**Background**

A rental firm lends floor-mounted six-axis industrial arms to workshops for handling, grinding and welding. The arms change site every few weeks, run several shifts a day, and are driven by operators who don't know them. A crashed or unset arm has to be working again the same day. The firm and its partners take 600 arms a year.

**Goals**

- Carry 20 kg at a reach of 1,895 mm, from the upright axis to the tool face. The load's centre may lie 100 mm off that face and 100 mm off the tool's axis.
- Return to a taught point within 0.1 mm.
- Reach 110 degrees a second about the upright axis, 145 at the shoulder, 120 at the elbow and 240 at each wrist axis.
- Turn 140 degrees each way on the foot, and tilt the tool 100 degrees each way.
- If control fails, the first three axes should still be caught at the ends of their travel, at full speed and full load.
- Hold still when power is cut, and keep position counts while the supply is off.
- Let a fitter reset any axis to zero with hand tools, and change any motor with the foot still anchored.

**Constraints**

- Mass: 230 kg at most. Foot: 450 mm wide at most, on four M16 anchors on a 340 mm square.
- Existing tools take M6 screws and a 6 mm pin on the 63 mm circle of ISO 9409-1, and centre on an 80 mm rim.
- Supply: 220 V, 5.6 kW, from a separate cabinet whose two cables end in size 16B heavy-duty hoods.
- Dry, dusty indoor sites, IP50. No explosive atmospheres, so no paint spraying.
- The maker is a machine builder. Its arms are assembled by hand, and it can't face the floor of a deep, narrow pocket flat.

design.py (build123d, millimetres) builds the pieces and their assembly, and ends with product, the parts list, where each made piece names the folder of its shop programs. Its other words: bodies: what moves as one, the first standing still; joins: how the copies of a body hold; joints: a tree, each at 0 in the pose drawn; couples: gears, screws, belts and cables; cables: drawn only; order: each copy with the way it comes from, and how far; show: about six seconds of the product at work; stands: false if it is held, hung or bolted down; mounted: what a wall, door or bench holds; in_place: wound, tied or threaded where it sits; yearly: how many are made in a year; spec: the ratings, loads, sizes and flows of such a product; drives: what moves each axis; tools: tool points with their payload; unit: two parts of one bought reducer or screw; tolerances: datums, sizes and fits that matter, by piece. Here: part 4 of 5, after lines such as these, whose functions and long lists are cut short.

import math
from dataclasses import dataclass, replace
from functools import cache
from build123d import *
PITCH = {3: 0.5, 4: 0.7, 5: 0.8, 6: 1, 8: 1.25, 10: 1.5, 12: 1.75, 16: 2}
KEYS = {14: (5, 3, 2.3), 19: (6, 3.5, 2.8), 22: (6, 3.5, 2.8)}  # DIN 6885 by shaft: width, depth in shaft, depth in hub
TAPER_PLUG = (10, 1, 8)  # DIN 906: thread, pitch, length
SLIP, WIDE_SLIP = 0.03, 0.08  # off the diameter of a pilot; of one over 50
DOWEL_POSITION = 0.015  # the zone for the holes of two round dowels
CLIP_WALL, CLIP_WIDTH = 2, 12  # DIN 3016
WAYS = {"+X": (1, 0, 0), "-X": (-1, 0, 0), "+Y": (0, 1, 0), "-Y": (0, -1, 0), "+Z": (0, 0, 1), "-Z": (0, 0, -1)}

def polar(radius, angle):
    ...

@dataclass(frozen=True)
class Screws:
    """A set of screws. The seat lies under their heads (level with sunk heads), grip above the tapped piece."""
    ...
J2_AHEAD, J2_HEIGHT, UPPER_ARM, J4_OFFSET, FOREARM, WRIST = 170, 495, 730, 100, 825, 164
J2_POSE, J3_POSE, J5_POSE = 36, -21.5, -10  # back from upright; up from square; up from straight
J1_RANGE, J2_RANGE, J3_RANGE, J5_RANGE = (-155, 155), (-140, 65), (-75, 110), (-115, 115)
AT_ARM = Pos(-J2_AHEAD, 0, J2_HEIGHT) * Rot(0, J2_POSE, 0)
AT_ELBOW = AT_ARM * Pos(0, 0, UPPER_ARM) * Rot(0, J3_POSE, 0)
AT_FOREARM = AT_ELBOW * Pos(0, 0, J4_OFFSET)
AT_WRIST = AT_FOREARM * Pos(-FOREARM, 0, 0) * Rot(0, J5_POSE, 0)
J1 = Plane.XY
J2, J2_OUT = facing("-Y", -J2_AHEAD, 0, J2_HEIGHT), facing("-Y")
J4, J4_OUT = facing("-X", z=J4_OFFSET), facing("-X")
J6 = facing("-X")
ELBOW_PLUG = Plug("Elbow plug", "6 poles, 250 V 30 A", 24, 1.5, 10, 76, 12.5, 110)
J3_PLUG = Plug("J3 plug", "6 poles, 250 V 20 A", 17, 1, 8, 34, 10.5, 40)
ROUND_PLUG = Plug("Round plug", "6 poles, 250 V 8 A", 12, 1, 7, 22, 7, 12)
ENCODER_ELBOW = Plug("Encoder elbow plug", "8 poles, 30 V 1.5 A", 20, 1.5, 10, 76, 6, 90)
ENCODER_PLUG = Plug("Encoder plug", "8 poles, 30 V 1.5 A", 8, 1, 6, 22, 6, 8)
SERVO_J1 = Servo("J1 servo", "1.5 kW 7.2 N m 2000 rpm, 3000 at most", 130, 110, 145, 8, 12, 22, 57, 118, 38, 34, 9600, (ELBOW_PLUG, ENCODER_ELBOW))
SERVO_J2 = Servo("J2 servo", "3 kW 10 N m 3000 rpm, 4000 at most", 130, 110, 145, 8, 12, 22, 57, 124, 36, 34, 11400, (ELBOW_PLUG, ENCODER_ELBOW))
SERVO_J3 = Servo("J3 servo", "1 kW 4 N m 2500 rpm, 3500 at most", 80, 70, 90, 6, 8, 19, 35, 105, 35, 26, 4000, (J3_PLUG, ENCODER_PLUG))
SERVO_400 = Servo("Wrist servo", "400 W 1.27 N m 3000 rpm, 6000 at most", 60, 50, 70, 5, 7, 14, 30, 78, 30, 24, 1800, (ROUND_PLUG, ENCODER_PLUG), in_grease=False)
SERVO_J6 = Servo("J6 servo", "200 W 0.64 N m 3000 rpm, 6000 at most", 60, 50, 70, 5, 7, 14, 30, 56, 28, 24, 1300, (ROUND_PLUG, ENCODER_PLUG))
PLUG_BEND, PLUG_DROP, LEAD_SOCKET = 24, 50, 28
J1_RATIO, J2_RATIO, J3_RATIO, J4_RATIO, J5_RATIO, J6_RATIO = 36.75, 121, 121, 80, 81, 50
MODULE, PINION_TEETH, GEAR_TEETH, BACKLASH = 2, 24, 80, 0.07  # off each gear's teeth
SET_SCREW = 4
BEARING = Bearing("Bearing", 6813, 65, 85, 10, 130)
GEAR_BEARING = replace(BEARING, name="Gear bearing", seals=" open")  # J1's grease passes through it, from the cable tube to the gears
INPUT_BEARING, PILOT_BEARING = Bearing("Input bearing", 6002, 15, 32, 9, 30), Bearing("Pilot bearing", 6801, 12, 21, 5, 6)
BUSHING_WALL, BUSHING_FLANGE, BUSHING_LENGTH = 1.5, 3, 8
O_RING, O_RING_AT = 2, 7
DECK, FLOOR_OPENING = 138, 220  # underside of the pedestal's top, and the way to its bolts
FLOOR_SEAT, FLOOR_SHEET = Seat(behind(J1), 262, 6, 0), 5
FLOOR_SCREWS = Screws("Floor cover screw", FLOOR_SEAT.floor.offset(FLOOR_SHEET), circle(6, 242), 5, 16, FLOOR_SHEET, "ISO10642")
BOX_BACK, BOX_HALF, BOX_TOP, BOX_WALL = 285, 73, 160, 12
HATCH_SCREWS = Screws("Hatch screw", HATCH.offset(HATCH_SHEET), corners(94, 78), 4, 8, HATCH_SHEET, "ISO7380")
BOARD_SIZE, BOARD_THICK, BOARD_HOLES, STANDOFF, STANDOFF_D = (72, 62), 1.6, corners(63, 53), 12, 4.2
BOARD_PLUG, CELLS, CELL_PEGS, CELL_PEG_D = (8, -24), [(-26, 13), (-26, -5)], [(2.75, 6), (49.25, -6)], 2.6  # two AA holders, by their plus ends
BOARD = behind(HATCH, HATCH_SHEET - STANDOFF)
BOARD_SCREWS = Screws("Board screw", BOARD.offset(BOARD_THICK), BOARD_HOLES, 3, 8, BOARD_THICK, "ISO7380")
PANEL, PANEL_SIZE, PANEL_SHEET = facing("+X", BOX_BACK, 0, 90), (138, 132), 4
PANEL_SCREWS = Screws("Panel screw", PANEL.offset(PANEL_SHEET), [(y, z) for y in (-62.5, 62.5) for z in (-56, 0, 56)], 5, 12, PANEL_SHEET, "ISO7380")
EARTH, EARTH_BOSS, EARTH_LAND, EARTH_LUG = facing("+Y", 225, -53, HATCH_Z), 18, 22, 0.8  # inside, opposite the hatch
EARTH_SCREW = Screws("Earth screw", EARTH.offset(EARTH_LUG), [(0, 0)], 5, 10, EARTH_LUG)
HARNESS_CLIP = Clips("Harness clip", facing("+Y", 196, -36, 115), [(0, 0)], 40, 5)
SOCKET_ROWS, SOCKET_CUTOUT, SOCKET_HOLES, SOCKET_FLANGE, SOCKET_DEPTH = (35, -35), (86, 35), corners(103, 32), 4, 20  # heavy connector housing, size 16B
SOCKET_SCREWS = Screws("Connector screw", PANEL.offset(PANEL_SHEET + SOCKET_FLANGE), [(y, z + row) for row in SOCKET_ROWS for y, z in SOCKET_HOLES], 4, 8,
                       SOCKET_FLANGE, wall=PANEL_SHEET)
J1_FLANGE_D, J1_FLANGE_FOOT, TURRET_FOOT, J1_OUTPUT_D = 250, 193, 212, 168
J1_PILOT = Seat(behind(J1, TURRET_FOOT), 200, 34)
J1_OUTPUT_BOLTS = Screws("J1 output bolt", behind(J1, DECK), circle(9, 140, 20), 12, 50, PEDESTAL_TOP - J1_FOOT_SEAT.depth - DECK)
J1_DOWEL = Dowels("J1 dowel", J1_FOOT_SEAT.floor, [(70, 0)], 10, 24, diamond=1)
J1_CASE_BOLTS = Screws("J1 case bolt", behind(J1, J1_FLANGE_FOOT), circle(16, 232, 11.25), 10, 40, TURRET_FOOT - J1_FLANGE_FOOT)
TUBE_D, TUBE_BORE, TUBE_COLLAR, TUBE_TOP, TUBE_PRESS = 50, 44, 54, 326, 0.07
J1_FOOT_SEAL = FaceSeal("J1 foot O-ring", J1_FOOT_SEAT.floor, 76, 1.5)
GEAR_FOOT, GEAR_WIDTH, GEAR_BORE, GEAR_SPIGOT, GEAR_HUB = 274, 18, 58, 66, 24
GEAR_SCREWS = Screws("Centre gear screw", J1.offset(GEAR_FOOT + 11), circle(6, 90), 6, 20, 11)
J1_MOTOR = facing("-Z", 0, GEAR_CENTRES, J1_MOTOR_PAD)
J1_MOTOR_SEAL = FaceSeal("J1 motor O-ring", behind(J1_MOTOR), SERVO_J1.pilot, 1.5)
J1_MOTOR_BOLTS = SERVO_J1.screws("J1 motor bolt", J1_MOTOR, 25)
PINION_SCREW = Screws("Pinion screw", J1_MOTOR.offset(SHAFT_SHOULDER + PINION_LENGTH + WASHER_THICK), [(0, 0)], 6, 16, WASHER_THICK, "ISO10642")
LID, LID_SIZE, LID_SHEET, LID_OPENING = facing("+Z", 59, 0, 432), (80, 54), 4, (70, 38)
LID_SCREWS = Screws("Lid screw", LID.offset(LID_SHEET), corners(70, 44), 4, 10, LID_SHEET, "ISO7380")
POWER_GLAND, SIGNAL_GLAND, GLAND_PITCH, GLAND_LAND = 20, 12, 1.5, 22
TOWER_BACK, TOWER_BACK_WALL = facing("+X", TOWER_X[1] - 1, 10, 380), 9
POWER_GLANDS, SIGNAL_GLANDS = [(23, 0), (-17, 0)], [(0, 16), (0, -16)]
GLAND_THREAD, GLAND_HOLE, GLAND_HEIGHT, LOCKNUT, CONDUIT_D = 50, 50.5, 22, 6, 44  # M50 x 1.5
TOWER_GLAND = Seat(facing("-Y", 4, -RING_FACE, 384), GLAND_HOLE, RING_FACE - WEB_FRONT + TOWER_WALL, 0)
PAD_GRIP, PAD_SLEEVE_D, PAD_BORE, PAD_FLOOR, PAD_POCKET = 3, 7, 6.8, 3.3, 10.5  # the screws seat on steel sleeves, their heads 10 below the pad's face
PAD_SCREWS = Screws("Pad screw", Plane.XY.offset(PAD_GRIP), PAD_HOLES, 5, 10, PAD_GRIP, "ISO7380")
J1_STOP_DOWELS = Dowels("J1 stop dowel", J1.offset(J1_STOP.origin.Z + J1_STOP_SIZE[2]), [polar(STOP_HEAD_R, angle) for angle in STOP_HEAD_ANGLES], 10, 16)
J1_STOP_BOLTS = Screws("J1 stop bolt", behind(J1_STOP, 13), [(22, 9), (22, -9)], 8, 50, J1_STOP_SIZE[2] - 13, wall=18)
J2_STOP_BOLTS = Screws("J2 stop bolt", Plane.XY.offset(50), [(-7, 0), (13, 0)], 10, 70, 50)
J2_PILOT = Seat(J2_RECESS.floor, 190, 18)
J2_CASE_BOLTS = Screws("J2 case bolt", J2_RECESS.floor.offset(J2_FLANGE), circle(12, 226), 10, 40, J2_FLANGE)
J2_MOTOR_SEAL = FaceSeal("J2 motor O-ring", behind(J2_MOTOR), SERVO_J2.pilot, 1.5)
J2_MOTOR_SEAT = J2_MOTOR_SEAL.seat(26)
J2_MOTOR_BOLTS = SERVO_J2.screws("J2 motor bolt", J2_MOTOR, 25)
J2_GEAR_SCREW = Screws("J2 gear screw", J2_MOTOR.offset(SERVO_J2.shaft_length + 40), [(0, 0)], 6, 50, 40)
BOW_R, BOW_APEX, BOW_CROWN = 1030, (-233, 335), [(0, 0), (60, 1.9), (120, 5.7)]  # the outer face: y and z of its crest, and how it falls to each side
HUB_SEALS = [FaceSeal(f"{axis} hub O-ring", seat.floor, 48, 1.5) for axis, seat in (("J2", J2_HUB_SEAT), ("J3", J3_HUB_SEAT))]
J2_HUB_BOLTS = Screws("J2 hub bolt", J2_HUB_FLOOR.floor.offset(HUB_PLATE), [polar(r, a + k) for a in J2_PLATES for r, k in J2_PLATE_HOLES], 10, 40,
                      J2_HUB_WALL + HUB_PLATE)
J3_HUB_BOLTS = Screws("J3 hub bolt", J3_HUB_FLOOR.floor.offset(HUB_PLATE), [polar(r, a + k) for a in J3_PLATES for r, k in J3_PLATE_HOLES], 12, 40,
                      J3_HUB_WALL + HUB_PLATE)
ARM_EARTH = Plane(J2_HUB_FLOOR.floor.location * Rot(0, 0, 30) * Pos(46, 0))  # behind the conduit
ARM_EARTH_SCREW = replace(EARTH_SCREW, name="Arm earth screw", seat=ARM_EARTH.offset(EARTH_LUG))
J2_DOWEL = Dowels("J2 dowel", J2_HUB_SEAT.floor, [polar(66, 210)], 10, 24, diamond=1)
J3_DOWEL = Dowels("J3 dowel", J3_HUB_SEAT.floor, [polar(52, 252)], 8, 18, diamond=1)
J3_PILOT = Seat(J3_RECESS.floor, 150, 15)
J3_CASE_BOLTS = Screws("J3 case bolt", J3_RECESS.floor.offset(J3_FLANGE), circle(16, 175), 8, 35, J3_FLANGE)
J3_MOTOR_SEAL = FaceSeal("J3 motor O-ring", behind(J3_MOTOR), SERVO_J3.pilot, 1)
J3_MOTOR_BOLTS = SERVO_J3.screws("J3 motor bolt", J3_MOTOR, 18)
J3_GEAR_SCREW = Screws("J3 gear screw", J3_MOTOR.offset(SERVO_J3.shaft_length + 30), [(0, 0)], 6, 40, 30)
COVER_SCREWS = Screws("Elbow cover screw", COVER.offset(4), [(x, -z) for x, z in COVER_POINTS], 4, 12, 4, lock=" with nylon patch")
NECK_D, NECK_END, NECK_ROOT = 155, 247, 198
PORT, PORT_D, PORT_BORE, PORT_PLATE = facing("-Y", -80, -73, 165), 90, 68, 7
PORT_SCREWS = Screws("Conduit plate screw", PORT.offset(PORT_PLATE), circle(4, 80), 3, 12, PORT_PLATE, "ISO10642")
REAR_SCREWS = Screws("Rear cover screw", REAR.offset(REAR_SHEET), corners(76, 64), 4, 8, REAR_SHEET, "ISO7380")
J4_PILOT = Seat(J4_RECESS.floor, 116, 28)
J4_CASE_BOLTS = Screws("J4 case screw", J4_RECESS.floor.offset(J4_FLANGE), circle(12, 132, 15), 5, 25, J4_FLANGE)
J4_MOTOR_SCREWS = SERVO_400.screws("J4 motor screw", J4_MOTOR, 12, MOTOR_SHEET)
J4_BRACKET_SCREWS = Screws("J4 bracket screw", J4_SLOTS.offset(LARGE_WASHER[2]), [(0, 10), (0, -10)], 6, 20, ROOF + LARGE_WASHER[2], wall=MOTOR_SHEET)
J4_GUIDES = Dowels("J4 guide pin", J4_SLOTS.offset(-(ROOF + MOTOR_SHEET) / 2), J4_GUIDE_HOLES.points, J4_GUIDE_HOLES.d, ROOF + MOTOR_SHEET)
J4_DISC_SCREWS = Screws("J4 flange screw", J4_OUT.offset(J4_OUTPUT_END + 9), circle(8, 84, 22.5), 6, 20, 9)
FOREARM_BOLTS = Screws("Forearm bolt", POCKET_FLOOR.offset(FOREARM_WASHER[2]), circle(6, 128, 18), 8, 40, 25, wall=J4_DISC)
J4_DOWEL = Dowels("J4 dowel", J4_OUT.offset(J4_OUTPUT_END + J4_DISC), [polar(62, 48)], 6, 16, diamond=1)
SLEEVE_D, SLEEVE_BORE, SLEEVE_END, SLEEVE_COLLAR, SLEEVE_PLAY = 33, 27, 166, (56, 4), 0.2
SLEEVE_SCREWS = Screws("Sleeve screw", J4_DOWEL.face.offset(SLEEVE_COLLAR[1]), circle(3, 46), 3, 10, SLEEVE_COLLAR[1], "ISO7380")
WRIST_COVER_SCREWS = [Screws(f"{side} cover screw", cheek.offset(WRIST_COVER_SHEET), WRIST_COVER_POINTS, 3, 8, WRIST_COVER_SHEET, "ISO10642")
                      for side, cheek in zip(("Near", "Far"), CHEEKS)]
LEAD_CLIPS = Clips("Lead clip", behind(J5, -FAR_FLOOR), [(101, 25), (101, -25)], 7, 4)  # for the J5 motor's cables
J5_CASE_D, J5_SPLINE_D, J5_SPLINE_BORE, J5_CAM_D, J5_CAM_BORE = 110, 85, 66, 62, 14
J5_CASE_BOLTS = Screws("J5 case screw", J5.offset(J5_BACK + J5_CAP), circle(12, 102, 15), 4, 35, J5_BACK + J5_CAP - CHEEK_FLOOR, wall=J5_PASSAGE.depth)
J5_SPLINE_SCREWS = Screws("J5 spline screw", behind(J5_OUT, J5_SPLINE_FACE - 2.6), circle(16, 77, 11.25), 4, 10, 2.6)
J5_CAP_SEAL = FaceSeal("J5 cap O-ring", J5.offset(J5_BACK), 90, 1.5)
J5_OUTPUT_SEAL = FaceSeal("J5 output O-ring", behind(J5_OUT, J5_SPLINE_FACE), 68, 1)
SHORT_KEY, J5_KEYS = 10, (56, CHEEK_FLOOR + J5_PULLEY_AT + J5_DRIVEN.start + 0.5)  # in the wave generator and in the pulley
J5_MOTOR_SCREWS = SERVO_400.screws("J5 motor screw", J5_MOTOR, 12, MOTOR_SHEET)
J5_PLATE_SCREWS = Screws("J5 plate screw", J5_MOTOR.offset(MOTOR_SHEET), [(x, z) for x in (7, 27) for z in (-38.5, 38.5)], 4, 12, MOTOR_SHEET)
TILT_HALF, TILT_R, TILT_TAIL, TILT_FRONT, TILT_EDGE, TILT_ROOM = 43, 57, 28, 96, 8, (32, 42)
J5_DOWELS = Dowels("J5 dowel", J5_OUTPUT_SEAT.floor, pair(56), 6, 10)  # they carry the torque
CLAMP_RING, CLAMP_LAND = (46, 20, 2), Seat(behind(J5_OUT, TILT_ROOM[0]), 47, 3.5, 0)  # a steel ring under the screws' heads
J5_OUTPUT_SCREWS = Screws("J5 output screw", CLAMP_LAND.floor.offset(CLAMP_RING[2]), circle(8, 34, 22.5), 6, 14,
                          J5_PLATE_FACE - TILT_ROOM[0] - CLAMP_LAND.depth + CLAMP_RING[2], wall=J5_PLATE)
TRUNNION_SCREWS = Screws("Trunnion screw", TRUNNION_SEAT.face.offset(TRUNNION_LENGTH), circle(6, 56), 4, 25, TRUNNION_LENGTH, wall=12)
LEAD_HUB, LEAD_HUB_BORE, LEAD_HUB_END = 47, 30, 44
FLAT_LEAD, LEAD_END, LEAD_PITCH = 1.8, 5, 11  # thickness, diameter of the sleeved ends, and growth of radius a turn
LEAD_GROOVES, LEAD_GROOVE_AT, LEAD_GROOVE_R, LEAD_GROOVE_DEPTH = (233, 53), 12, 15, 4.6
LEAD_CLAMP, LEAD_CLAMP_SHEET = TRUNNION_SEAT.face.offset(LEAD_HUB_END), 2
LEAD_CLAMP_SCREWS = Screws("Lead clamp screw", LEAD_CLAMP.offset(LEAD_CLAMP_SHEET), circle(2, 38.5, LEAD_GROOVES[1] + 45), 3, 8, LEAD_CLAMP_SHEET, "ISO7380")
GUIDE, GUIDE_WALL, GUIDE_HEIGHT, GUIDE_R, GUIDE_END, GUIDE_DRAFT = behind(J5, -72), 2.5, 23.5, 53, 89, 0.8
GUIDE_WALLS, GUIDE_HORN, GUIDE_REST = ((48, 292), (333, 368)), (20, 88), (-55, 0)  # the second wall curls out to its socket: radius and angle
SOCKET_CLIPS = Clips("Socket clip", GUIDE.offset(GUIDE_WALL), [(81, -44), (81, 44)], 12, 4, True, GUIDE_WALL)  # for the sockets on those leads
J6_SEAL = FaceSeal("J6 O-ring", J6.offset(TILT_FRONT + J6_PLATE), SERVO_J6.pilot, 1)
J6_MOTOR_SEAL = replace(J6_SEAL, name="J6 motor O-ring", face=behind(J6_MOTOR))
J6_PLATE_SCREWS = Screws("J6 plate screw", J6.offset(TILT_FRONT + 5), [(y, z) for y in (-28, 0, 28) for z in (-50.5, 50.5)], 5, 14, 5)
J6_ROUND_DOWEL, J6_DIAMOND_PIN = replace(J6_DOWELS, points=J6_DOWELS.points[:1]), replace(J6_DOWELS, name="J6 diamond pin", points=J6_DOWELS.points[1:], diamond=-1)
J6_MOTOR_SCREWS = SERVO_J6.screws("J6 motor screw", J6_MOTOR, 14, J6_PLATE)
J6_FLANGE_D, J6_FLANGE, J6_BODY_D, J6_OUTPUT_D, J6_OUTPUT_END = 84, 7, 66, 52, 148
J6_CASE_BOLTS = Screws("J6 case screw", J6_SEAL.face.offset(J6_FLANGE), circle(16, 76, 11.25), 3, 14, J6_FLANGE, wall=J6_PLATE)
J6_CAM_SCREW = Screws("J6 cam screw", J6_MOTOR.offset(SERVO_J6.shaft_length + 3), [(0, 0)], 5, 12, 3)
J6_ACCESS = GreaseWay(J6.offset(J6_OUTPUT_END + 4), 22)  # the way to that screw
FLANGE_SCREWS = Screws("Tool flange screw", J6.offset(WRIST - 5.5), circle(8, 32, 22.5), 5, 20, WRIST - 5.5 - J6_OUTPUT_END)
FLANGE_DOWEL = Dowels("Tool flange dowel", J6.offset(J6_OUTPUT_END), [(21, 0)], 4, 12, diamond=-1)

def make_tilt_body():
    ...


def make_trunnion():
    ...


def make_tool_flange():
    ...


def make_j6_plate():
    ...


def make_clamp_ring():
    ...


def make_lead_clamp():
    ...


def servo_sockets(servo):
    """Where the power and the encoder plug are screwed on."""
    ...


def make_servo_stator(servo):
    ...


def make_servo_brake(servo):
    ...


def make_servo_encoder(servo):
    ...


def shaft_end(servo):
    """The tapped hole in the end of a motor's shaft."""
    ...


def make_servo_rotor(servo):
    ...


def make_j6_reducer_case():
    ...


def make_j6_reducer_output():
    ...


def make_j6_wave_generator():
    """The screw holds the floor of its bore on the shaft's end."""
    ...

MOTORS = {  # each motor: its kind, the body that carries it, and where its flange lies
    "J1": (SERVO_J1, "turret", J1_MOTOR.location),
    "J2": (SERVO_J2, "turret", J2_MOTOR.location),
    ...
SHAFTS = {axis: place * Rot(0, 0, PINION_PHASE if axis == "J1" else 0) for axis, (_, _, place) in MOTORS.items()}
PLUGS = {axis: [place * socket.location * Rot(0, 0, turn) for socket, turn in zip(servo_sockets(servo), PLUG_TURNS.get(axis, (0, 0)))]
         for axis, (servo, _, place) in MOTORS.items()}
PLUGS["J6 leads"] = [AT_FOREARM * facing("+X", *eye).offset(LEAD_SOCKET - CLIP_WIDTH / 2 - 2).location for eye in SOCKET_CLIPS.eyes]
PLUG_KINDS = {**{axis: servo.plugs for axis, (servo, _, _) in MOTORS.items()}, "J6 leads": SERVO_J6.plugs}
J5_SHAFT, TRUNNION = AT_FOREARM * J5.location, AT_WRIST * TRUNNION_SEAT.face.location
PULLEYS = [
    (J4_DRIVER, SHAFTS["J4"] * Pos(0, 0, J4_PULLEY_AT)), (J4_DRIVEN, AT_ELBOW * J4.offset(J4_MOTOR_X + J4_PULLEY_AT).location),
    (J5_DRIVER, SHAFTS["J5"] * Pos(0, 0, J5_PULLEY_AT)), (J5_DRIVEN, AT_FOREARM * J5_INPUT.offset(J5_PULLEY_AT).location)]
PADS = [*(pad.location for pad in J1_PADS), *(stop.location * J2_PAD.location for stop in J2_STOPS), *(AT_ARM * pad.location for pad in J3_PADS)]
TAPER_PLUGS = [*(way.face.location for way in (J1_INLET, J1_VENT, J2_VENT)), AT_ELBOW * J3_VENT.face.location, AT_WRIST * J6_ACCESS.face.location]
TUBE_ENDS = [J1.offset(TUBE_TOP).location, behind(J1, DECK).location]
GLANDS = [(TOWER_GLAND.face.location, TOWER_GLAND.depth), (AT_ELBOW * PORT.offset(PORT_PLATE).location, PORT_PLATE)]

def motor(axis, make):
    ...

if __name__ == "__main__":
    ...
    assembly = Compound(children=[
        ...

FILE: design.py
        *WRIST_COVER_SCREWS[0].copies(AT_FOREARM),  # Near cover screw
        *WRIST_COVER_SCREWS[1].copies(AT_FOREARM),  # Far cover screw
        AT_WRIST * make_tilt_body(),  # Tilt body-1
        *J5_DOWELS.copies(AT_WRIST),  # J5 dowel
        AT_WRIST * CLAMP_LAND.floor.location * make_clamp_ring(),  # Clamp ring-1
        *J5_OUTPUT_SCREWS.copies(AT_WRIST),  # J5 output screw
        TRUNNION * make_trunnion(),  # Trunnion-1
        *TRUNNION_SCREWS.copies(AT_WRIST),  # Trunnion screw
        AT_WRIST * LEAD_CLAMP.location * make_lead_clamp(),  # Lead clamp-1
        *LEAD_CLAMP_SCREWS.copies(AT_WRIST),  # Lead clamp screw

        AT_WRIST * J6.offset(TILT_FRONT).location * make_j6_plate(),  # J6 plate-1
        J6_SEAL.copy(AT_WRIST),  # J6 O-ring-1
        J6_MOTOR_SEAL.copy(AT_WRIST),  # J6 motor O-ring-1
        *J6_PLATE_SCREWS.copies(AT_WRIST),  # J6 plate screw
        *J6_ROUND_DOWEL.copies(AT_WRIST),  # J6 dowel
        *J6_DIAMOND_PIN.copies(AT_WRIST),  # J6 diamond pin
        motor("J6", make_servo_stator),  # J6 servo stator-1
        motor("J6", make_servo_brake),  # J6 servo brake-1
        motor("J6", make_servo_encoder),  # J6 servo encoder-1
        motor("J6", make_servo_rotor),  # J6 servo rotor-1
        *J6_MOTOR_SCREWS.copies(AT_WRIST),  # J6 motor screw
        AT_WRIST * make_j6_reducer_case(),  # J6 reducer case-1
        AT_WRIST * make_j6_reducer_output(),  # J6 reducer output-1
        AT_WRIST * make_j6_wave_generator(),  # J6 reducer input-1
        *J6_CAM_SCREW.copies(AT_WRIST),  # J6 cam screw
        *J6_CASE_BOLTS.copies(AT_WRIST),  # J6 case screw
        *FLANGE_DOWEL.copies(AT_WRIST),  # Tool flange dowel
        AT_WRIST * J6.offset(J6_OUTPUT_END).location * make_tool_flange(),  # Tool flange-1
        *FLANGE_SCREWS.copies(AT_WRIST),  # Tool flange screw
    ])


# ================================================================ the product

RED, BLACK, BLUE, STEEL = "#dc1a1e paint", "#2a2a2d paint", "#1c3450 paint", "blackened steel"

# The cap screws are of class 12.9, and all screws that have no patch go in with medium threadlocker.
# The elbow cover's screws bear on ABS: they go in dry on their nylon patch, and are tightened to 0.3 N m over its drag.
# The reducers' screws go 2 d into the aluminium, and are tightened to 4 N m (M4), 8 (M5), 33 (M8), 65 (M10) and 115 (M12).
FASTENERS = {
    "base": [PANEL_SCREWS, SOCKET_SCREWS, HATCH_SCREWS, BOARD_SCREWS, FLOOR_SCREWS, EARTH_SCREW, HARNESS_CLIP.screws, J1_OUTPUT_BOLTS, J1_DOWEL],
    "turret": [J1_CASE_BOLTS, J1_MOTOR_BOLTS, J1_STOP_BOLTS, J1_STOP_DOWELS, LID_SCREWS, J2_CASE_BOLTS, J2_MOTOR_BOLTS],
    "upper arm": [J2_HUB_BOLTS, J2_DOWEL, J3_HUB_BOLTS, J3_DOWEL, ARM_EARTH_SCREW],
    "elbow": [J3_CASE_BOLTS, J3_MOTOR_BOLTS, COVER_SCREWS, PORT_SCREWS, REAR_SCREWS, J4_CASE_BOLTS, J4_MOTOR_SCREWS, J4_BRACKET_SCREWS, J4_GUIDES],
    "forearm": [J4_DISC_SCREWS, SLEEVE_SCREWS, J4_DOWEL, FOREARM_BOLTS, J5_CASE_BOLTS, J5_MOTOR_SCREWS, J5_PLATE_SCREWS, *WRIST_COVER_SCREWS, LEAD_CLIPS.screws,
                SOCKET_CLIPS.screws],
    "tilt body": [J5_SPLINE_SCREWS, J5_OUTPUT_SCREWS, J5_DOWELS, TRUNNION_SCREWS, LEAD_CLAMP_SCREWS, J6_PLATE_SCREWS, J6_ROUND_DOWEL, J6_DIAMOND_PIN,
                  J6_MOTOR_SCREWS, J6_CASE_BOLTS],
    "flange": [FLANGE_SCREWS, FLANGE_DOWEL], "J1 input": [GEAR_SCREWS], "J1 rotor": [PINION_SCREW], "J2 rotor": [J2_GEAR_SCREW], "J3 rotor": [J3_GEAR_SCREW],
    "J6 rotor": [J6_CAM_SCREW]}
SEALS = {"base": [J1_FOOT_SEAL], "turret": [J1_MOTOR_SEAL, J2_MOTOR_SEAL], "upper arm": HUB_SEALS, "elbow": [J3_MOTOR_SEAL], "forearm": [J5_CAP_SEAL],
         "tilt body": [J5_OUTPUT_SEAL, J6_SEAL, J6_MOTOR_SEAL]}
BLACK_SCREWS = (J1_STOP_BOLTS, J2_STOP_BOLTS, PAD_SCREWS, PORT_SCREWS, FOREARM_BOLTS, COVER_SCREWS, PANEL_SCREWS, HATCH_SCREWS, *WRIST_COVER_SCREWS)


def named(name, *numbers):
    return [f"{name}-{k}" for k in numbers]


def numbered(name, low, high):
    return named(name, *range(low, high + 1))


def first(*names):
    return [f"{name}-1" for name in names]


def every(fasteners):
    return numbered(fasteners.name, 1, len(fasteners.points))


def spot(place, *point):
    return [round(v, 3) for v in (place * Pos(*point or (0, 0, 0))).position]


def heading(place, *way):
    return [round(v, 6) for v in (place * Pos(*way or (0, 0, 1))).position - place.position]


def made(name, material, finish):
    return {name: {"folder": name.lower().replace(" ", "_"), "material": material, "finish": finish}}


def held_in_place(pins, side):
    """The H7 holes of two round dowels that both carry load, in the piece over (1) or under (-1) their face; they are reamed in one set-up."""
    holes = [pins.face.from_local_coords((*point, side * pins.length / 4)) for point in pins.points]
    return {"features": [{"at": [round(v, 2) for v in hole], "d": pins.d, "size": "H7", "position": DOWEL_POSITION} for hole in holes]}


def pin_piece(pins):
    if not pins.diamond:
        return {"bought": f"ISO2338 {pins.d}x{pins.length}"}
    return {"bought": f"diamond locating pin {pins.d}x{pins.length}, hardened and ground, shank p6, head {pins.d - SLIP:g}", "material": "tool steel O1",
            "finish": "steel"}


def thread(plane, d, pitch, length, male):
    return {"male": male, "d": d, "pitch": pitch, "from": spot(plane.location), "to": spot(plane.location, 0, 0, length)}


def servo_pieces(servo, colour):
    option = ", with oil seal" if servo.in_grease else ""
    unit = {"bought": f"AC servo motor 220 V {servo.rating}, frame {servo.frame}, 24 V brake, 17-bit multi-turn encoder{option}"}
    sockets = [thread(socket, plug.d, plug.pitch, plug.thread, True) for socket, plug in zip(servo_sockets(servo), servo.plugs)]
    large = servo.frame > 100
    return {
        f"{servo.name} stator": {**unit, "finish": colour, "grams": round(0.55 * servo.grams), "threads": sockets[:large]},
        f"{servo.name} rotor": {**unit, "finish": "steel", "grams": round(0.25 * servo.grams), "threads": shaft_end(servo).threads()},
        f"{servo.name} brake": {**unit, "finish": colour, "grams": round(0.16 * servo.grams)},
        f"{servo.name} encoder": {**unit, "finish": colour, "grams": round(0.04 * servo.grams), "threads": sockets[large:]}}


def reducer_pieces(axis, name, grams, output_bolts, input_screws=None, ports=()):
    return {
        f"{axis} reducer case": {"bought": name, "finish": RED, "grams": grams[0]},
        f"{axis} reducer output": {"bought": name, "finish": STEEL, "grams": grams[1], "threads": [*output_bolts.tapped.threads(), *ports]},
        f"{axis} reducer input": {"bought": name, "finish": "steel", "grams": grams[2], "threads": input_screws.tapped.threads() if input_screws else []}}


def servo_parts(axis, *parts):
    return [f"{MOTORS[axis][0].name} {part}-{2 if axis == 'J5' else 1}" for part in parts or ("stator", "brake", "encoder", "rotor")]


def fixed(axis):
    return servo_parts(axis, "stator", "brake", "encoder")


def reducer(axis):
    return first(*(f"{axis} reducer {part}" for part in ("case", "output", "input")))


def rings(bearing):
    return [f"{bearing.name} {ring} ring-1" for ring in ("outer", "inner")]


def hinge(name, on, moves, place, way=(0, 0, 1), travel=None):
    return {"name": name, "type": "hinge", "on": on, "moves": moves, "at": spot(place), "axis": heading(place, *way), **({"range": travel} if travel else {})}


def put(copies, place=None, travel=100, way=(0, 0, 1)):
    step = {"put": [copies] if isinstance(copies, str) else copies}
    return {**step, "from": heading(place.location if isinstance(place, Plane) else place, *way), "travel": travel} if place else step


def drive_in(fasteners, link=Pos(), travel=100):
    return put(every(fasteners), link * (fasteners.seat if isinstance(fasteners, Screws) else fasteners.face).location, travel + fasteners.length)


def lay(seal, link=Pos(), travel=100):
    return put(f"{seal.name}-1", link * seal.face.location, travel)


def stop_up(k):
    return put(f"Taper plug-{k}", TAPER_PLUGS[k - 1], 150)


def group(name, *steps):
    return {"group": name, "steps": list(steps)}


def pad_parts(low, high):
    return [*numbered("Stop pad", low, high), *(copy for name in ("Pad sleeve", "Pad screw") for copy in numbered(name, 2 * low - 1, 2 * high))]


def pad_steps(k):
    return put(f"Stop pad-{k}", PADS[k - 1], 40), *(put(named(name, 2 * k - 1, 2 * k), PADS[k - 1], 40) for name in ("Pad sleeve", "Pad screw"))


def keyed(axis, key):
    return put(servo_parts(axis)), put(key, SHAFTS[axis], 30, (1, 0, 0))


def pulley_steps(k, name):
    return put(f"{name}-1", PULLEYS[k - 1][1], -40 if k == 2 else 40), put(f"Set screw-{k}", PULLEYS[k - 1][1], 40, (1, 0, 0))


def plug_names(axis):
    return [f"{plug.name}-{sum(plug in kinds for other, kinds in PLUG_KINDS.items() if other <= axis)}" for plug in PLUG_KINDS[axis]]


def plugs(axis):
    return [put(copy, place, 40) for copy, place in zip(plug_names(axis), PLUGS[axis])]


def along(body, place, *stations):
    """Points of a cable on one body: (point, direction), in the coordinates of place."""
    return [[body, spot(place, *point), heading(place, *way)] for point, way in stations]


def cable(d, finish, *stretches):
    return {"d": d, "finish": finish, "through": [station for stretch in stretches for station in stretch]}


X, Y, Z, BACK_X, BACK_Y, DOWN = (WAYS[way] for way in ("+X", "+Y", "+Z", "-X", "-Y", "-Z"))


def lower_conduit():
    gland = TOWER_GLAND.face.origin
    return (along("turret", Pos(), ((gland.X, gland.Y - 4, gland.Z), BACK_Y), ((-52, -140, 366), (-0.6, -0.62, -0.5)),
                  ((-172, -235, 288), (-0.85, -0.5, 0)), ((-247, -250, 372), (-0.05, 0.05, 1)))
            + along("upper arm", AT_ARM, ((0, -167, 98), (0.2, -0.05, 1)), ((0, -176, 150), (0, -0.2, 1))))


def upper_conduit():
    return (along("upper arm", AT_ARM, ((2, -160, 608), (0.06, 0.2, 1)), ((5, -154, 662), (0.02, -0.05, 1)))
            + along("elbow", AT_ELBOW, ((-56, -190, 114), (-0.33, 0.42, 0.85)), ((PORT.origin.X, PORT.origin.Y - PORT_PLATE - 4, PORT.origin.Z), Y)))


def at_connector(row, y, z=0, way=BACK_X):
    return along("base", Pos(), ((BOX_BACK + PANEL_SHEET - SOCKET_DEPTH, y, PANEL.origin.Z + SOCKET_ROWS[row] + z), way))


# The harness's middle lies 6 off the J1 axis; lanes count from it, toward +X and +Y in the tube.
HARNESS_OFFSET = 6
BASE_RUN = (along("base", Pos(0, 0, -HARNESS_OFFSET), (HARNESS_CLIP.eyes[0], BACK_X), ((70, -3, 68), BACK_X))
            + along("base", Pos(), ((-HARNESS_OFFSET, 0, DECK - BUSHING_FLANGE), Z)) + along("turret", Pos(), ((-HARNESS_OFFSET, 0, TUBE_TOP), Z)))
ARM_RUN = along("turret", Pos(), ((-5, 4, 350), (0.08, -0.05, 1))) + lower_conduit()
BOW_RUN = along("upper arm", AT_ARM, ((0, BOW_APEX[0] + 42, BOW_APEX[1]), Z))
LANES = {"J1": [(16, -9), (12.5, 0)], "J2": [(16, 9), (22.5, 0)], "J3": [(0, 0), polar(9.5, 48)],
         **{axis: [polar(9.5, angle), polar(9.5, angle + 44)] for axis, angle in (("J4", 92), ("J5", 180), ("J6", 268))}}
EARTH_LANE = (7.5, 0)


def harness(row, lane, *runs):
    """From the power (0) or the signal (1) connector along runs of the harness, in one lane."""
    stations, across, last = at_connector(row, 1.3 * lane[1], 0.8 * (lane[0] - HARNESS_OFFSET)), Vector(Z), Vector(BACK_X)
    for body, point, way in (station for run in runs for station in run):
        way = Vector(way).normalized()
        across, last = across - (last + way) * (across.dot(way) / (1 + last.dot(way))), way
        stations += along(body, Pos(), (Vector(point) + across * lane[0] + way.cross(across) * lane[1], way))
    return stations


def through_lid(gland, *after):
    return along("turret", LID.location, ((*gland, -4), Z), ((*gland, LID_SHEET + 28), Z)) + along("turret", Pos(), *after)


def through_back(gland, *after):
    return along("turret", TOWER_BACK.location, ((*gland, -TOWER_BACK_WALL), Z), ((*gland, 22), Z)) + along("turret", Pos(), *after)


def in_elbow(*stations):
    return along("elbow", AT_ELBOW, *stations)


def down_the_forearm(lane):
    return in_elbow(((-98 - lane[0], lane[0] / 2 - 14, 138 + lane[1]), (-0.55, 0.45, -0.7)), ((8 - SLEEVE_END, lane[0], J4_OFFSET + lane[1]), BACK_X)) + along(
        "forearm", AT_FOREARM, ((-480, *lane), BACK_X))


def mirrored(up, *stations):
    return [((x, y, up * z), (i, j, up * k)) for (x, y, z), (i, j, k) in stations]


def in_fork(up, *stations):
    """Over (1) or under (-1) the J5 motor into the far cheek."""
    return along("forearm", AT_FOREARM, *mirrored(up, *stations))


def motor_cable(axis, k, *way):
    """A motor's power (0) or encoder (1) cable, from the base to its plug."""
    servo, body, _ = MOTORS[axis]
    runs = (BASE_RUN,) if body == "turret" else (BASE_RUN, ARM_RUN, BOW_RUN, upper_conduit())
    end = ((PLUG_DROP, 0, servo.plugs[k].length), BACK_X) if servo.frame > 100 else ((0, 0, servo.plugs[k].length), DOWN)
    body, plug = ("forearm", PLUGS["J6 leads"][k]) if axis == "J6" else (body, PLUGS[axis][k])
    return cable(servo.plugs[k].cable, LEAD, harness(k, LANES[axis][k], *runs), *way, along(body, plug, end))


def on_arc(centre, radius, angle, height, turn=1):
    """A cable's point on an arc about Z, which it follows to the left (1) or to the right (-1)."""
    x, y = polar(radius, angle)
    return (centre[0] + x, centre[1] + y, height), (*polar(1, angle + 90 * turn), 0)


def j6_lead(k):
    """From its plug on the motor up the trunnion's bore and along its groove, then about twice round the hub and out of the guide to its socket."""
    groove, lane, centre = TRUNNION * Rot(0, 0, LEAD_GROOVES[k]), LEAD_HUB_END - LEAD_GROOVE_DEPTH / 2, (LEAD_GROOVE_AT, 0)
    point, way = on_arc(centre, LEAD_GROOVE_R, -118, lane)
    foot = Vector(point) - (Vector(way) + Vector(Z)) * LEAD_GROOVE_R
    spiral = [on_arc((0, 0), LEAD_GROOVE_AT + LEAD_GROOVE_R + LEAD_PITCH * angle / 360, angle, lane) for angle in range(0, (780, 630)[k] + 1, 30 * (2 + k))]
    horn = polar(GUIDE_R + GUIDE_HORN[0], GUIDE_WALLS[1][1]), GUIDE_HORN[0] + FLAT_LEAD / 2, GUIDE_WALLS[1][1] - 180, SOCKET_CLIPS.eye.Z + GUIDE_WALL
    return (along("tilt body", PLUGS["J6"][k], ((0, 0, SERVO_J6.plugs[k].length), Z))
            + along("tilt body", groove, (foot, Z), (point, way), on_arc(centre, LEAD_GROOVE_R, -59, lane), spiral[0]) + along("forearm", groove, *spiral[1:])
            + along("forearm", AT_FOREARM * GUIDE.location, on_arc(*horn, -1)) * k + along("forearm", PLUGS["J6 leads"][k], ((0, 0, -LEAD_SOCKET), Z)))


LEAD, LEAD_SOCKETS = "black rubber", first("Power lead socket", "Encoder lead socket")
CABLES = [
    # the two corrugated conduits are smooth, and the ties that hold their ends to the upper arm aren't drawn
    cable(CONDUIT_D, "#2f3330 plastic", lower_conduit()),
    cable(CONDUIT_D, "#2f3330 plastic", upper_conduit()),
    # a braided sleeve keeps the harness off the upper arm's cored walls
    cable(32, "black plastic", lower_conduit()[-1:], BOW_RUN, upper_conduit()[:1]),
    # the J1 and J2 motors' cables
    motor_cable("J1", 0, through_lid(POWER_GLANDS[0], ((128, 2, 512), (1, 0.1, 0)), ((174, 54, 502), (0, 1, -0.1)))),
    motor_cable("J1", 1, along("turret", Pos(), ((20, 1, 362), (0.65, 0.05, 0.75))),
                through_back(SIGNAL_GLANDS[0], ((146, 20, 424), (0, 0.15, 1)), ((124, 22, 478), (-0.2, 0, 1)))),
    motor_cable("J2", 0, along("turret", Pos(), ((21, 11, 376), (0.55, 0, 1))),
                through_lid(POWER_GLANDS[1], ((2, 26, 510), (-1, 0.2, 0.1)), ((-60, 40, 504), (-1, 0.6, -0.3)), ((-104, 100, 440), (-0.55, 0.4, -0.75)),
                            ((-180, 109, 400), BACK_X), ((-298, 109, 400), BACK_X))),
    motor_cable("J2", 1, through_back(SIGNAL_GLANDS[1], ((148, 40, 362), Y), ((60, 190, 362), (-1, 0.25, 0)), ((-125, 212, 405), (-1, 0.05, 0.25)),
                                      ((-262, 217, 421), BACK_X))),
    *(motor_cable("J3", k, in_elbow(((-80 + 16 * k, 30, 166), Y), ((-80 + 16 * k, 108, 166), Y), ((-88 + 26 * k, 150, 122), (0, 0.05, -1)))) for k in (0, 1)),
    *(motor_cable("J4", k) for k in (0, 1)),
    *(motor_cable("J5", k, down_the_forearm((-4.5, 4.5 * up)),
                  in_fork(up, ((-648, 8, 30), (-1, 0.4, 0.35)), ((-690, 46, 38), (-0.8, 0.6, 0))),
                  along("forearm", AT_FOREARM, (LEAD_CLIPS.eyes[1 - k] - Vector(3, 0), BACK_X)), in_fork(up, ((-752, 59.5 + 7.5 * k, 12), DOWN)))
      for k, up in ((0, 1), (1, -1))),
    *(motor_cable("J6", k, down_the_forearm((4.5, 4.5 * up)), in_fork(up, ((-644, 20, 27), (-1, 0.45, 0.4)), ((-674, 54, 37), (-0.3, 1, 0))))
      for k, up in ((0, 1), (1, -1))),
    # the J6 motor's leads are woven flat from single cores, 14 wide, and gathered in a round sleeve from the plug to the hub's rim
    *(cable(d, LEAD, j6_lead(k)[:end]) for k in (0, 1) for d, end in ((FLAT_LEAD, None), (LEAD_END, 5))),
    cable(3.6, "#9bc53d plastic", at_connector(0, -35), along("base", EARTH.location, ((14, 0, 2.3), BACK_X))),
    cable(3.6, "#9bc53d plastic", harness(0, EARTH_LANE, BASE_RUN, ARM_RUN),
          along("upper arm", AT_ARM, ((22, -178, 176), X), ((42, -168, 140), (0.2, 0.2, -1)), ((71, -128, 49), (0, 0.6, -0.8))),
          along("upper arm", AT_ARM * ARM_EARTH.location, ((14, 0, 2.3), BACK_X))),
    cable(3, "red plastic", along("base", BOARD.location, ((*BOARD_PLUG, BOARD_THICK + 7), Z)), at_connector(1, 30, way=X))]

product = {
    "name": "Six-axis industrial arm, 20 kg, 1895 mm",
    "yearly": 600,
    "pieces": {
        **made("Base", "cast iron", BLACK),
        # the five aluminium castings come from the foundry hardened to T6, which is no step of the shop's own
        **{k: v for name in ("Turret", "Upper arm", "Elbow housing", "Forearm", "Tilt body") for k, v in made(name, "aluminium A356", RED).items()},
        **made("Connector plate", "mild steel S235", BLACK), **made("Floor cover", "mild steel S235", BLACK), **made("Battery hatch", "steel DC01", BLACK),
        **made("Battery board", "FR4", "green"),
        **made("Cable tube", "steel C45", STEEL), **made("Centre gear", "alloy steel 42CrMo4", "steel"), **made("Pinion", "alloy steel 42CrMo4", "steel"),
        **made("Pinion washer", "free-cutting steel 11SMnPb30", STEEL), **made("Turret lid", "mild steel S235", RED),
        **made("J1 stop", "steel C45", STEEL), **made("J2 stop", "steel C45", STEEL), **made("Stop pad", "rubber NBR", "black rubber"),
        **made("Elbow cover", "ABS", "#24252c plastic"), **made("Conduit plate", "aluminium 6061-T6", RED), **made("Rear cover", "aluminium 5052-H32", RED),
        **made("J4 motor bracket", "mild steel S235", "zinc steel"), **made("J5 motor plate", "mild steel S235", "zinc steel"),
        **{k: v for name in ("J4 motor pulley", "J4 input pulley", "J5 motor pulley", "J5 input pulley")
           for k, v in made(name, "aluminium 6061-T6", "aluminium").items()},
        **made("J4 flange", "steel C45", STEEL), **made("Cable sleeve", "acetal (POM)", "white plastic"), **made("Forearm washer", "alloy steel 42CrMo4", STEEL),
        **made("Wrist cover", "aluminium 5052-H32", "#2c2b29 paint"),
        **made("J2 hub plate", "structural steel S355", RED), **made("J3 hub plate", "structural steel S355", RED),
        **made("Clamp ring", "structural steel S355", STEEL), **made("Lead clamp", "mild steel S235", STEEL), **made("Cable guide", "acetal (POM)", "white plastic"),
        **made("J5 output plate", "steel C45", STEEL), **made("J5 input cap", "steel C45", STEEL), **made("J5 input shaft", "steel C45", "steel"),
        **made("Trunnion", "steel C45", STEEL), **made("J6 plate", "aluminium 6061-T6", RED), **made("Tool flange", "steel C45", STEEL),
        **{f.name: {"bought": f"{f.kind} M{f.d}x{f.length}{f.lock}", "finish": STEEL if f in BLACK_SCREWS else "zinc steel"}
           if isinstance(f, Screws) else pin_piece(f) for sets in (*FASTENERS.values(), [PAD_SCREWS, J2_STOP_BOLTS]) for f in sets},
        "Set screw": {"bought": f"ISO4026 M{SET_SCREW}x6"},
        "Standoff": {"bought": f"STANDOFF M3x{STANDOFF}"},
        "Earth lug": {"bought": "earth ring terminal DIN 46234 5-2.5", "material": "copper", "finish": "steel", "grams": 1},
        "Pad sleeve": {"bought": f"steel spacer sleeve {PAD_SLEEVE_D}x5.3x{PAD_GRIP}", "finish": "zinc steel", "grams": 0.5},
        "Taper plug": {"bought": "taper plug DIN 906 M10x1", "finish": "zinc steel", "grams": 4,
                       "threads": [thread(Plane.XY, *TAPER_PLUG[:2], -TAPER_PLUG[2], True)]},
        **{seal.name: {"bought": f"ORING {seal.bore}x{seal.cord}", "material": "rubber NBR"} for seals in SEALS.values() for seal in seals},
        "Power gland": {"bought": f"cable gland M{POWER_GLAND}x{GLAND_PITCH} for cables of 10 to 14", "material": "PA6", "finish": "black plastic", "grams": 9,
                        "threads": [thread(Plane.XY, POWER_GLAND, GLAND_PITCH, -8, True)]},
        "Signal gland": {"bought": f"GLAND M{SIGNAL_GLAND}", "finish": "black plastic"},
        **{f"{axis} O-ring": {"bought": f"ORING {pilot.d - 2 * O_RING}x{O_RING}", "material": "rubber NBR"}
           for axis, pilot in (("J1", J1_PILOT), ("J2", J2_PILOT), ("J3", J3_PILOT), ("J4", J4_PILOT))},
        **servo_pieces(SERVO_J1, BLUE), **servo_pieces(SERVO_J2, BLUE), **servo_pieces(SERVO_J3, BLACK), **servo_pieces(SERVO_400, BLACK),
        **servo_pieces(SERVO_J6, BLACK),
        **reducer_pieces("J1", "hollow cycloidal reducer, size 100C, 36.75:1, 980 N m, with main bearings", (7000, 11000, 1500), J1_OUTPUT_BOLTS, GEAR_SCREWS),
        **reducer_pieces("J2", "cycloidal reducer, size 110E, 121:1, 1078 N m, with main bearings", (6500, 10900, 500), J2_HUB_BOLTS),
        **reducer_pieces("J3", "cycloidal reducer, size 40E, 121:1, 412 N m, with main bearings", (3800, 5500, 250), J3_HUB_BOLTS),
        **reducer_pieces("J4", "hollow strain wave reducer, size 32, 80:1, 118 N m, with crossed-roller bearing for 580 N m", (1300, 1200, 600), J4_DISC_SCREWS),
        **reducer_pieces("J5", "hat-type strain wave reducer, simple unit, size 25, 81:1 at its circular spline, 82 N m, with crossed-roller bearing", (620, 500, 190),
                         J5_SPLINE_SCREWS),
        **reducer_pieces("J6", "strain wave reducer, size 17, 50:1, 21 N m, with crossed-roller bearing", (480, 300, 130), FLANGE_SCREWS,
                         ports=[thread(J6_ACCESS.face, *TAPER_PLUG[:2], -TAPER_PLUG[2] - 2, False)]),
        **{f"{size} key": {"bought": f"parallel key DIN 6885 A {KEYS[shaft][0]}x{KEYS[shaft][0]}x{round(end - start)}", "material": "steel C45", "finish": "steel"}
           for size, shaft, (start, end) in (*((size, s.shaft, s.key_span) for size, s in (("Large", SERVO_J1), ("Medium", SERVO_J3), ("Small", SERVO_400))),
                                             ("Short", J5_CAM_BORE, (0, SHORT_KEY)))},
        "Large washer": {"bought": "large washer ISO 7093 M6", "finish": "zinc steel", "grams": 3},
        **{f"{b.name} {ring} ring": {"bought": f"ball bearing {b.number}{b.seals} {b.bore}x{b.d}x{b.width}", "finish": "steel", "grams": round(share * b.grams)}
           for b in (BEARING, GEAR_BEARING, INPUT_BEARING, PILOT_BEARING) for ring, share in (("outer", 0.6), ("inner", 0.4))},
        "Lip seal": {"bought": "radial shaft seal DIN 3760 50x68x8", "material": "rubber NBR", "finish": "black rubber", "grams": 20},
        **{f"{axis} belt": {"bought": "toothed belt HTD 425-5M-8, 85 teeth", "material": "rubber CR", "finish": "black rubber", "grams": 14}
           for axis in ("J4", "J5")},
        "Heavy connector": {"bought": "heavy-duty connector size 16B with latch, coded pin insert, 400 V, 9 poles 40 A, 30 poles 10 A and earth",
                            "finish": "#38383a paint", "grams": 320},
        "Signal connector": {"bought": "heavy-duty connector size 16B with latch, coded socket insert, 50 V, 40 poles 5 A", "finish": "#38383a paint", "grams": 320},
        **{plug.name: {"bought": f"keyed servo {kind} M{plug.d}, {plug.rating}", "finish": "#26262a plastic", "grams": plug.grams,
                       "threads": [thread(Plane.XY, plug.d, plug.pitch, plug.thread, False)]}
           for kind, some in (("elbow plug", (ELBOW_PLUG, ENCODER_ELBOW)), ("plug", (J3_PLUG, ROUND_PLUG, ENCODER_PLUG))) for plug in some},
        **{f"{use} lead socket": {"bought": f"keyed in-line socket M{plug.d}, {plug.rating}", "finish": "black plastic", "grams": plug.grams,
                                  "threads": [thread(Plane.XY, plug.d, plug.pitch, plug.thread, True)]} for use, plug in zip(("Power", "Encoder"), SERVO_J6.plugs)},
        **{clips.name: {"bought": f"cushioned P-clip DIN 3016, {clips.bore} x {CLIP_WIDTH}", "finish": "zinc steel", "grams": clips.bore // 2}
           for clips in (HARNESS_CLIP, LEAD_CLIPS, SOCKET_CLIPS)},
        "Tube bushing": {"bought": f"cable bushing for a hole of {TUBE_BORE}", "material": "PA6", "finish": "black plastic"},

        "Conduit gland": {"bought": "conduit gland M50x1.5 with cable grip", "material": "PA6", "finish": "#3a3d3c plastic", "grams": 35,
                          "threads": [thread(Plane.XY, GLAND_THREAD, 1.5, -20, True)]},
        "Locknut": {"bought": "gland locknut M50x1.5", "material": "PA6", "finish": "black plastic", "grams": 6,
                    "threads": [thread(Plane.XY, GLAND_THREAD, 1.5, LOCKNUT, False)]},
        "Grease plug": {"bought": "screw plug M10 with sealing collar", "finish": RED, "grams": 26, "threads": [thread(Plane.XY, 10, PITCH[10], -10, True)]},
    },
    "bodies": {body: copies + [name for fasteners in FASTENERS.get(body, []) for name in every(fasteners)] + first(*(seal.name for seal in SEALS.get(body, [])))
               for body, copies in {
        "base": [*first("Base", "Connector plate", "Floor cover", "Battery hatch", "Battery board", "Cable tube", "J1 reducer output", "Earth lug", "Taper plug",
                        "Heavy connector", "Signal connector", "Harness clip"), *named("Tube bushing", 1, 2), *numbered("Standoff", 1, 4)],
        "turret": [*first("Turret", "J1 reducer case", "J1 O-ring", "Gear bearing outer ring", "Lip seal", "J1 stop", "Turret lid", "Conduit gland", "Locknut",
                          "J2 reducer case", "J2 O-ring"),
                   *fixed("J1"), *fixed("J2"), *named("J2 stop", 1, 2), *numbered("J2 stop bolt", 1, 4), *pad_parts(1, 4),
                   *named("Taper plug", 2, 3), *named("Power gland", 1, 2), *named("Signal gland", 1, 2), *plug_names("J1"), *plug_names("J2")],
        "upper arm": [*first("Upper arm", "J2 reducer output", "J3 reducer output"), *named("Grease plug", 1, 2), *pad_parts(5, 6), "Earth lug-2",
                      *numbered("J2 hub plate", 1, 3), *numbered("J3 hub plate", 1, 3)],
        "elbow": [*first("Elbow housing", "J3 reducer case", "J3 O-ring", "Elbow cover", "Conduit plate", "Rear cover", "J4 reducer case", "J4 O-ring",
                         "J4 motor bracket", "J4 belt"),
                  "Conduit gland-2", "Locknut-2", "Taper plug-4", *named("Large washer", 1, 2), *fixed("J3"), *fixed("J4"), *plug_names("J3"), *plug_names("J4")],
        "forearm": [*first("Forearm", "J4 reducer output", "J4 flange", "Cable sleeve", "J5 reducer case", "J5 input cap", "Input bearing outer ring",
                           "J5 motor plate", "J5 belt", "Cable guide"), "Bearing outer ring-1", *numbered("Forearm washer", 1, 6),
                    *named("Wrist cover", 1, 2), *fixed("J5"), *plug_names("J5"), *plug_names("J6 leads"), *LEAD_SOCKETS, *every(LEAD_CLIPS), *every(SOCKET_CLIPS)],
        "tilt body": [*first("Tilt body", "J5 reducer output", "J5 output plate", "Pilot bearing outer ring", "Clamp ring", "Trunnion", "Lead clamp", "J6 plate",
                             "J6 reducer case"), "Bearing inner ring-1", *fixed("J6"), *plug_names("J6")],
        "flange": [*first("Tool flange", "J6 reducer output"), "Taper plug-5"],
        "J1 input": first("J1 reducer input", "Centre gear", "Gear bearing inner ring"),
        "J1 rotor": first("J1 servo rotor", "Large key", "Pinion", "Pinion washer"),
        "J2 rotor": [*first("J2 servo rotor", "J2 reducer input"), "Large key-2"],
        "J3 rotor": first("J3 servo rotor", "J3 reducer input", "Medium key"),
        "J4 input": [*first("J4 reducer input", "J4 input pulley"), "Set screw-2"],
        "J4 rotor": first("Wrist servo rotor", "Small key", "J4 motor pulley", "Set screw"),
        "J5 input": [*first("J5 input shaft", "J5 reducer input", "J5 input pulley", "Input bearing inner ring", "Pilot bearing inner ring"),
                     *named("Short key", 1, 2), "Set screw-4"],
        "J5 rotor": ["Wrist servo rotor-2", "Small key-2", "J5 motor pulley-1", "Set screw-3"],
        "J6 rotor": [*first("J6 servo rotor", "J6 reducer input"), "Small key-3"]}.items()},
    # the standoffs are clinched into the hatch
    "joins": [[a, b, "press"] for a, b in (
        ("Cable tube-1", "Base-1"), ("Lip seal-1", "Turret-1"), ("Gear bearing inner ring-1", "Centre gear-1"), ("Bearing inner ring-1", "Trunnion-1"),
        ("Tube bushing-1", "Cable tube-1"), ("Tube bushing-2", "Cable tube-1"),
        *((rings(bearing)[1], "J5 input shaft-1") for bearing in (INPUT_BEARING, PILOT_BEARING)),
        *((pin, f"{piece}-1") for pins, piece in ((J1_DOWEL, "Base"), (J1_STOP_DOWELS, "J1 stop"), (J2_DOWEL, "Upper arm"), (J3_DOWEL, "Upper arm"),
                                                  (J4_GUIDES, "Elbow housing"), (J4_DOWEL, "J4 flange"), (J5_DOWELS, "J5 output plate"), (J6_ROUND_DOWEL, "J6 plate"),
                                                  (J6_DIAMOND_PIN, "J6 plate"), (FLANGE_DOWEL, "Tool flange")) for pin in every(pins)),
        *((standoff, "Battery hatch-1") for standoff in numbered("Standoff", 1, 4)),
        *((f"Pad sleeve-{k + 1}", f"Stop pad-{k // 2 + 1}") for k in range(2 * len(PADS))))] + [[*both, "clamp"] for both in zip(LEAD_SOCKETS, every(SOCKET_CLIPS))],
    "joints": [
        hinge("J1", "base", "turret", J1.offset(TURRET_FOOT).location, Z, [*J1_RANGE]),
        hinge("J2", "turret", "upper arm", AT_ARM, Y, [end - J2_POSE for end in J2_RANGE]),
        hinge("J3", "upper arm", "elbow", AT_ELBOW, Y, [end - J3_POSE for end in J3_RANGE]),
        hinge("J4", "elbow", "forearm", AT_FOREARM * J4_OUT.offset(NECK_END).location, Z, [-180, 180]),
        hinge("J5", "forearm", "tilt body", AT_WRIST, Y, [end - J5_POSE for end in J5_RANGE]),
        hinge("J6", "tilt body", "flange", AT_WRIST * J6.offset(J6_OUTPUT_END).location, Z, [-360, 360]),
        hinge("J1 input", "turret", "J1 input", J1.offset(GEAR_FOOT).location),
        hinge("J4 input", "elbow", "J4 input", PULLEYS[1][1]),
        hinge("J5 input", "forearm", "J5 input", PULLEYS[3][1], DOWN),
        *(hinge(f"{axis} rotor", body, f"{axis} rotor", place, Z if axis in ("J4", "J6") else DOWN) for axis, (_, body, place) in MOTORS.items())],
    "couples": [
        # A cycloidal unit's output turns with its input, as J5's circular spline does; a flexspline turns against it. On J1 and J3 it is the case that moves.
        *({"follows": f"{axis} {part}", "drive": axis, "ratio": ratio, "between": first(f"{axis} reducer input", f"{axis} reducer output"), "unit": True}
          for axis, part, ratio in (
            ("J1", "input", -J1_RATIO), ("J2", "rotor", J2_RATIO), ("J3", "rotor", -J3_RATIO), ("J4", "input", -J4_RATIO), ("J5", "input", J5_RATIO),
            ("J6", "rotor", -J6_RATIO))),
        {"follows": "J1 rotor", "drive": "J1 input", "ratio": -GEAR_TEETH / PINION_TEETH, "between": first("Pinion", "Centre gear")},
        *({"follows": f"{axis} rotor", "drive": f"{axis} input", "between": first(f"{axis} motor pulley", f"{axis} input pulley"), "belt": f"{axis} belt-1"}
          for axis in ("J4", "J5"))],
    # Rated: the motor's torque through its gearing, less 15 to 35% of losses. Peak: under three times that, and within the reducer's limit.
    # At full speed the motors run at 2,500 to 4,450 rpm, under their top speeds; above the rated speed the torque falls as the speed rises
    # The controller holds the six drives together to 5.6 kW, and J2's and J3's acceleration to what leaves the J4 bearing's moment under 580 N m.
    "drives": [{"joint": axis, "by": servo_parts(axis, "stator", "rotor"), "rated": rated, "peak": peak, "speed": speed, "brake": True}
               for axis, rated, peak, speed in (
        ("J1", 700, 1960, 122), ("J2", 1000, 2500, 163), ("J3", 400, 1020, 136), ("J4", 80, 200, 273), ("J5", 70, 170, 300), ("J6", 21, 44, 375))],
    # The payload's centre may lie 100 off the flange's face and 100 off its axis.
    "tools": [{"on": "Tool flange-1", "at": spot(AT_WRIST, -WRIST, 0, 0), "payload_kg": 20}],
    # Rails, all from the cabinet through the two heavy connectors, the upper for power and the lower for signals:
    # - 220 V three-phase from six drives: J1 and J2 30 A peak on 2.5 mm2 and J3 16 A on 1.5 mm2, through the nine 40 A pins;
    #   J4 and J5 8 A and J6 5 A on 0.5 mm2, through 10 A pins. Each motor's earth is in its cable.
    # - 24 V, 3.5 A for the six brakes: a pair in each motor's power cable, from its drive's brake output.
    # - 5 V, 1 A and one RS-485 pair for each encoder, in its signal cable, from its drive.
    # - 3.6 V, 1 mA from the battery board to the signal connector, which keeps the encoders' turn counts while the supply is off.
    # - Earth: from the power connector to the screws in the base and the upper arm; turret, elbow, forearm and tilt body by their motors' earth cores and flanges.
    # Each drive limits its motor's current and trips on overload; the mains fuses are in the cabinet.
    # Each motor has its own two torsion cables (360 degrees a metre), unbroken from the base to its plugs; J6's end at the sockets of its two flat leads.
    # Those are a spare part, with a plug and a socket each: high-flex cores, seven of 0.5 mm2 and four twisted pairs, which J5 bends to 13 thicknesses at the least.
    # They twist between clamps: with J1 over 0.5 m from the base's clip to the turret's glands, with J4 over 0.7 m from the elbow's gland to the fork's clips.
    # The stop buttons on cabinet and pendant open the drives' contactor and the 24 V rail, so that the brakes close.
    "cables": CABLES,
    # The belts are looped over their pulleys while the motors stand slack in their slots, and are then tensioned there
    # The J4 belt goes in on its motor's pulley, and the reducer's pulley then slides into it, hub first.
    # The J2 and J3 input gears and the J6 wave generator go in and come out on their motors' shafts, not with their reducers
    # The diamond pins are pressed in with a keyed punch, which sets their lands; the tool flange lies on its face for it.
    # The J6 motor goes in bare; its leads are plugged on through the far cheek, and the trunnion is threaded over them.
    # The wrist covers are bedded in liquid gasket, which isn't drawn
    "order": [
        group("J1 reducer", put(reducer("J1")), {"put": ["J1 O-ring-1"], "in_place": "opened"}, put("Centre gear-1", J1), drive_in(GEAR_SCREWS),
              put(rings(GEAR_BEARING), J1)),
        group("lid", put("Turret lid-1"), put(named("Power gland", 1, 2), LID, 40)),
        group("J1 motor", *keyed("J1", "Large key-1"), put("Pinion-1", J1_MOTOR), put("Pinion washer-1", J1_MOTOR), drive_in(PINION_SCREW)),
        group("J1 stop", put("J1 stop-1"), drive_in(J1_STOP_DOWELS), *pad_steps(1), *pad_steps(2)),
        *(group(f"J2 stop {k}", put(f"J2 stop-{k}"), *pad_steps(k + 2)) for k in (1, 2)),
        group("turret", put("Turret-1"), put("Lip seal-1", J1_PILOT.face, 150), put("@J1 reducer", J1_PILOT.face, 150), drive_in(J1_CASE_BOLTS),
              put("@J1 stop", J1_PILOT.face), drive_in(J1_STOP_BOLTS)),
        group("pedestal", put("Base-1"), put("Cable tube-1", J1), *(put(f"Tube bushing-{k}", end, 160) for k, end in enumerate(TUBE_ENDS, 1)), drive_in(J1_DOWEL),
              lay(J1_FOOT_SEAL, travel=200), put("@turret", J1, 200), drive_in(J1_OUTPUT_BOLTS, travel=160), put("Floor cover-1", FLOOR_SEAT.face),
              drive_in(FLOOR_SCREWS), put("Earth lug-1", EARTH, 200), drive_in(EARTH_SCREW, travel=200), put("Harness clip-1", PANEL, 150),
              drive_in(HARNESS_CLIP.screws, travel=200)),
        put("@pedestal"),
        stop_up(1), stop_up(2), stop_up(3), lay(J1_MOTOR_SEAL, travel=350), put("@J1 motor", J1, 450), drive_in(J1_MOTOR_BOLTS, travel=300),
        group("J2 reducer", put(reducer("J2")), {"put": ["J2 O-ring-1"], "in_place": "opened"}),
        put("@J2 reducer", J2, 300), drive_in(J2_CASE_BOLTS),
        group("J2 motor", *keyed("J2", "Large key-2")),
        lay(J2_MOTOR_SEAL), put("@J2 motor", J2_MOTOR_SEAT.face, 250), drive_in(J2_MOTOR_BOLTS, travel=250), drive_in(J2_GEAR_SCREW),
        put("@J2 stop 1", J2, 200), put("@J2 stop 2", J2, 200), put(numbered("J2 stop bolt", 1, 4), J2, 170),
        put("Conduit gland-1", J2, 200), {"put": ["Locknut-1"], "path": [[0, 26, 0], [LID.origin.X - TOWER_GLAND.face.origin.X, 0, 0], [0, 0, 350]]},
        put(named("Signal gland", 1, 2), TOWER_BACK), put("@lid", LID, 300), drive_in(LID_SCREWS, travel=250), *plugs("J1"), *plugs("J2"),
        group("upper arm", put("Upper arm-1"), drive_in(J2_DOWEL, AT_ARM), drive_in(J3_DOWEL, AT_ARM), *(lay(seal, AT_ARM) for seal in HUB_SEALS),
              *pad_steps(5), *pad_steps(6), put("Earth lug-2", J2, 150), drive_in(ARM_EARTH_SCREW, AT_ARM, 150)),
        put("@upper arm", J2, 200), put(numbered("J2 hub plate", 1, 3), J2, 150), drive_in(J2_HUB_BOLTS, AT_ARM, 150),
        group("J3 reducer", put(reducer("J3")), {"put": ["J3 O-ring-1"], "in_place": "opened"}),
        group("J3 motor", *keyed("J3", "Medium key-1")),
        group("J4 reducer", put(reducer("J4")), {"put": ["J4 O-ring-1"], "in_place": "opened"}, *pulley_steps(2, "J4 input pulley")),
        group("J4 motor", *keyed("J4", "Small key-1"), put("J4 motor bracket-1", SHAFTS["J4"]), drive_in(J4_MOTOR_SCREWS, AT_ELBOW, 150),
              *pulley_steps(1, "J4 motor pulley"), *plugs("J4")),
        group("conduit plate", put("Conduit plate-1"), put("Conduit gland-2", GLANDS[1][0]), put("Locknut-2", GLANDS[1][0], way=DOWN)),
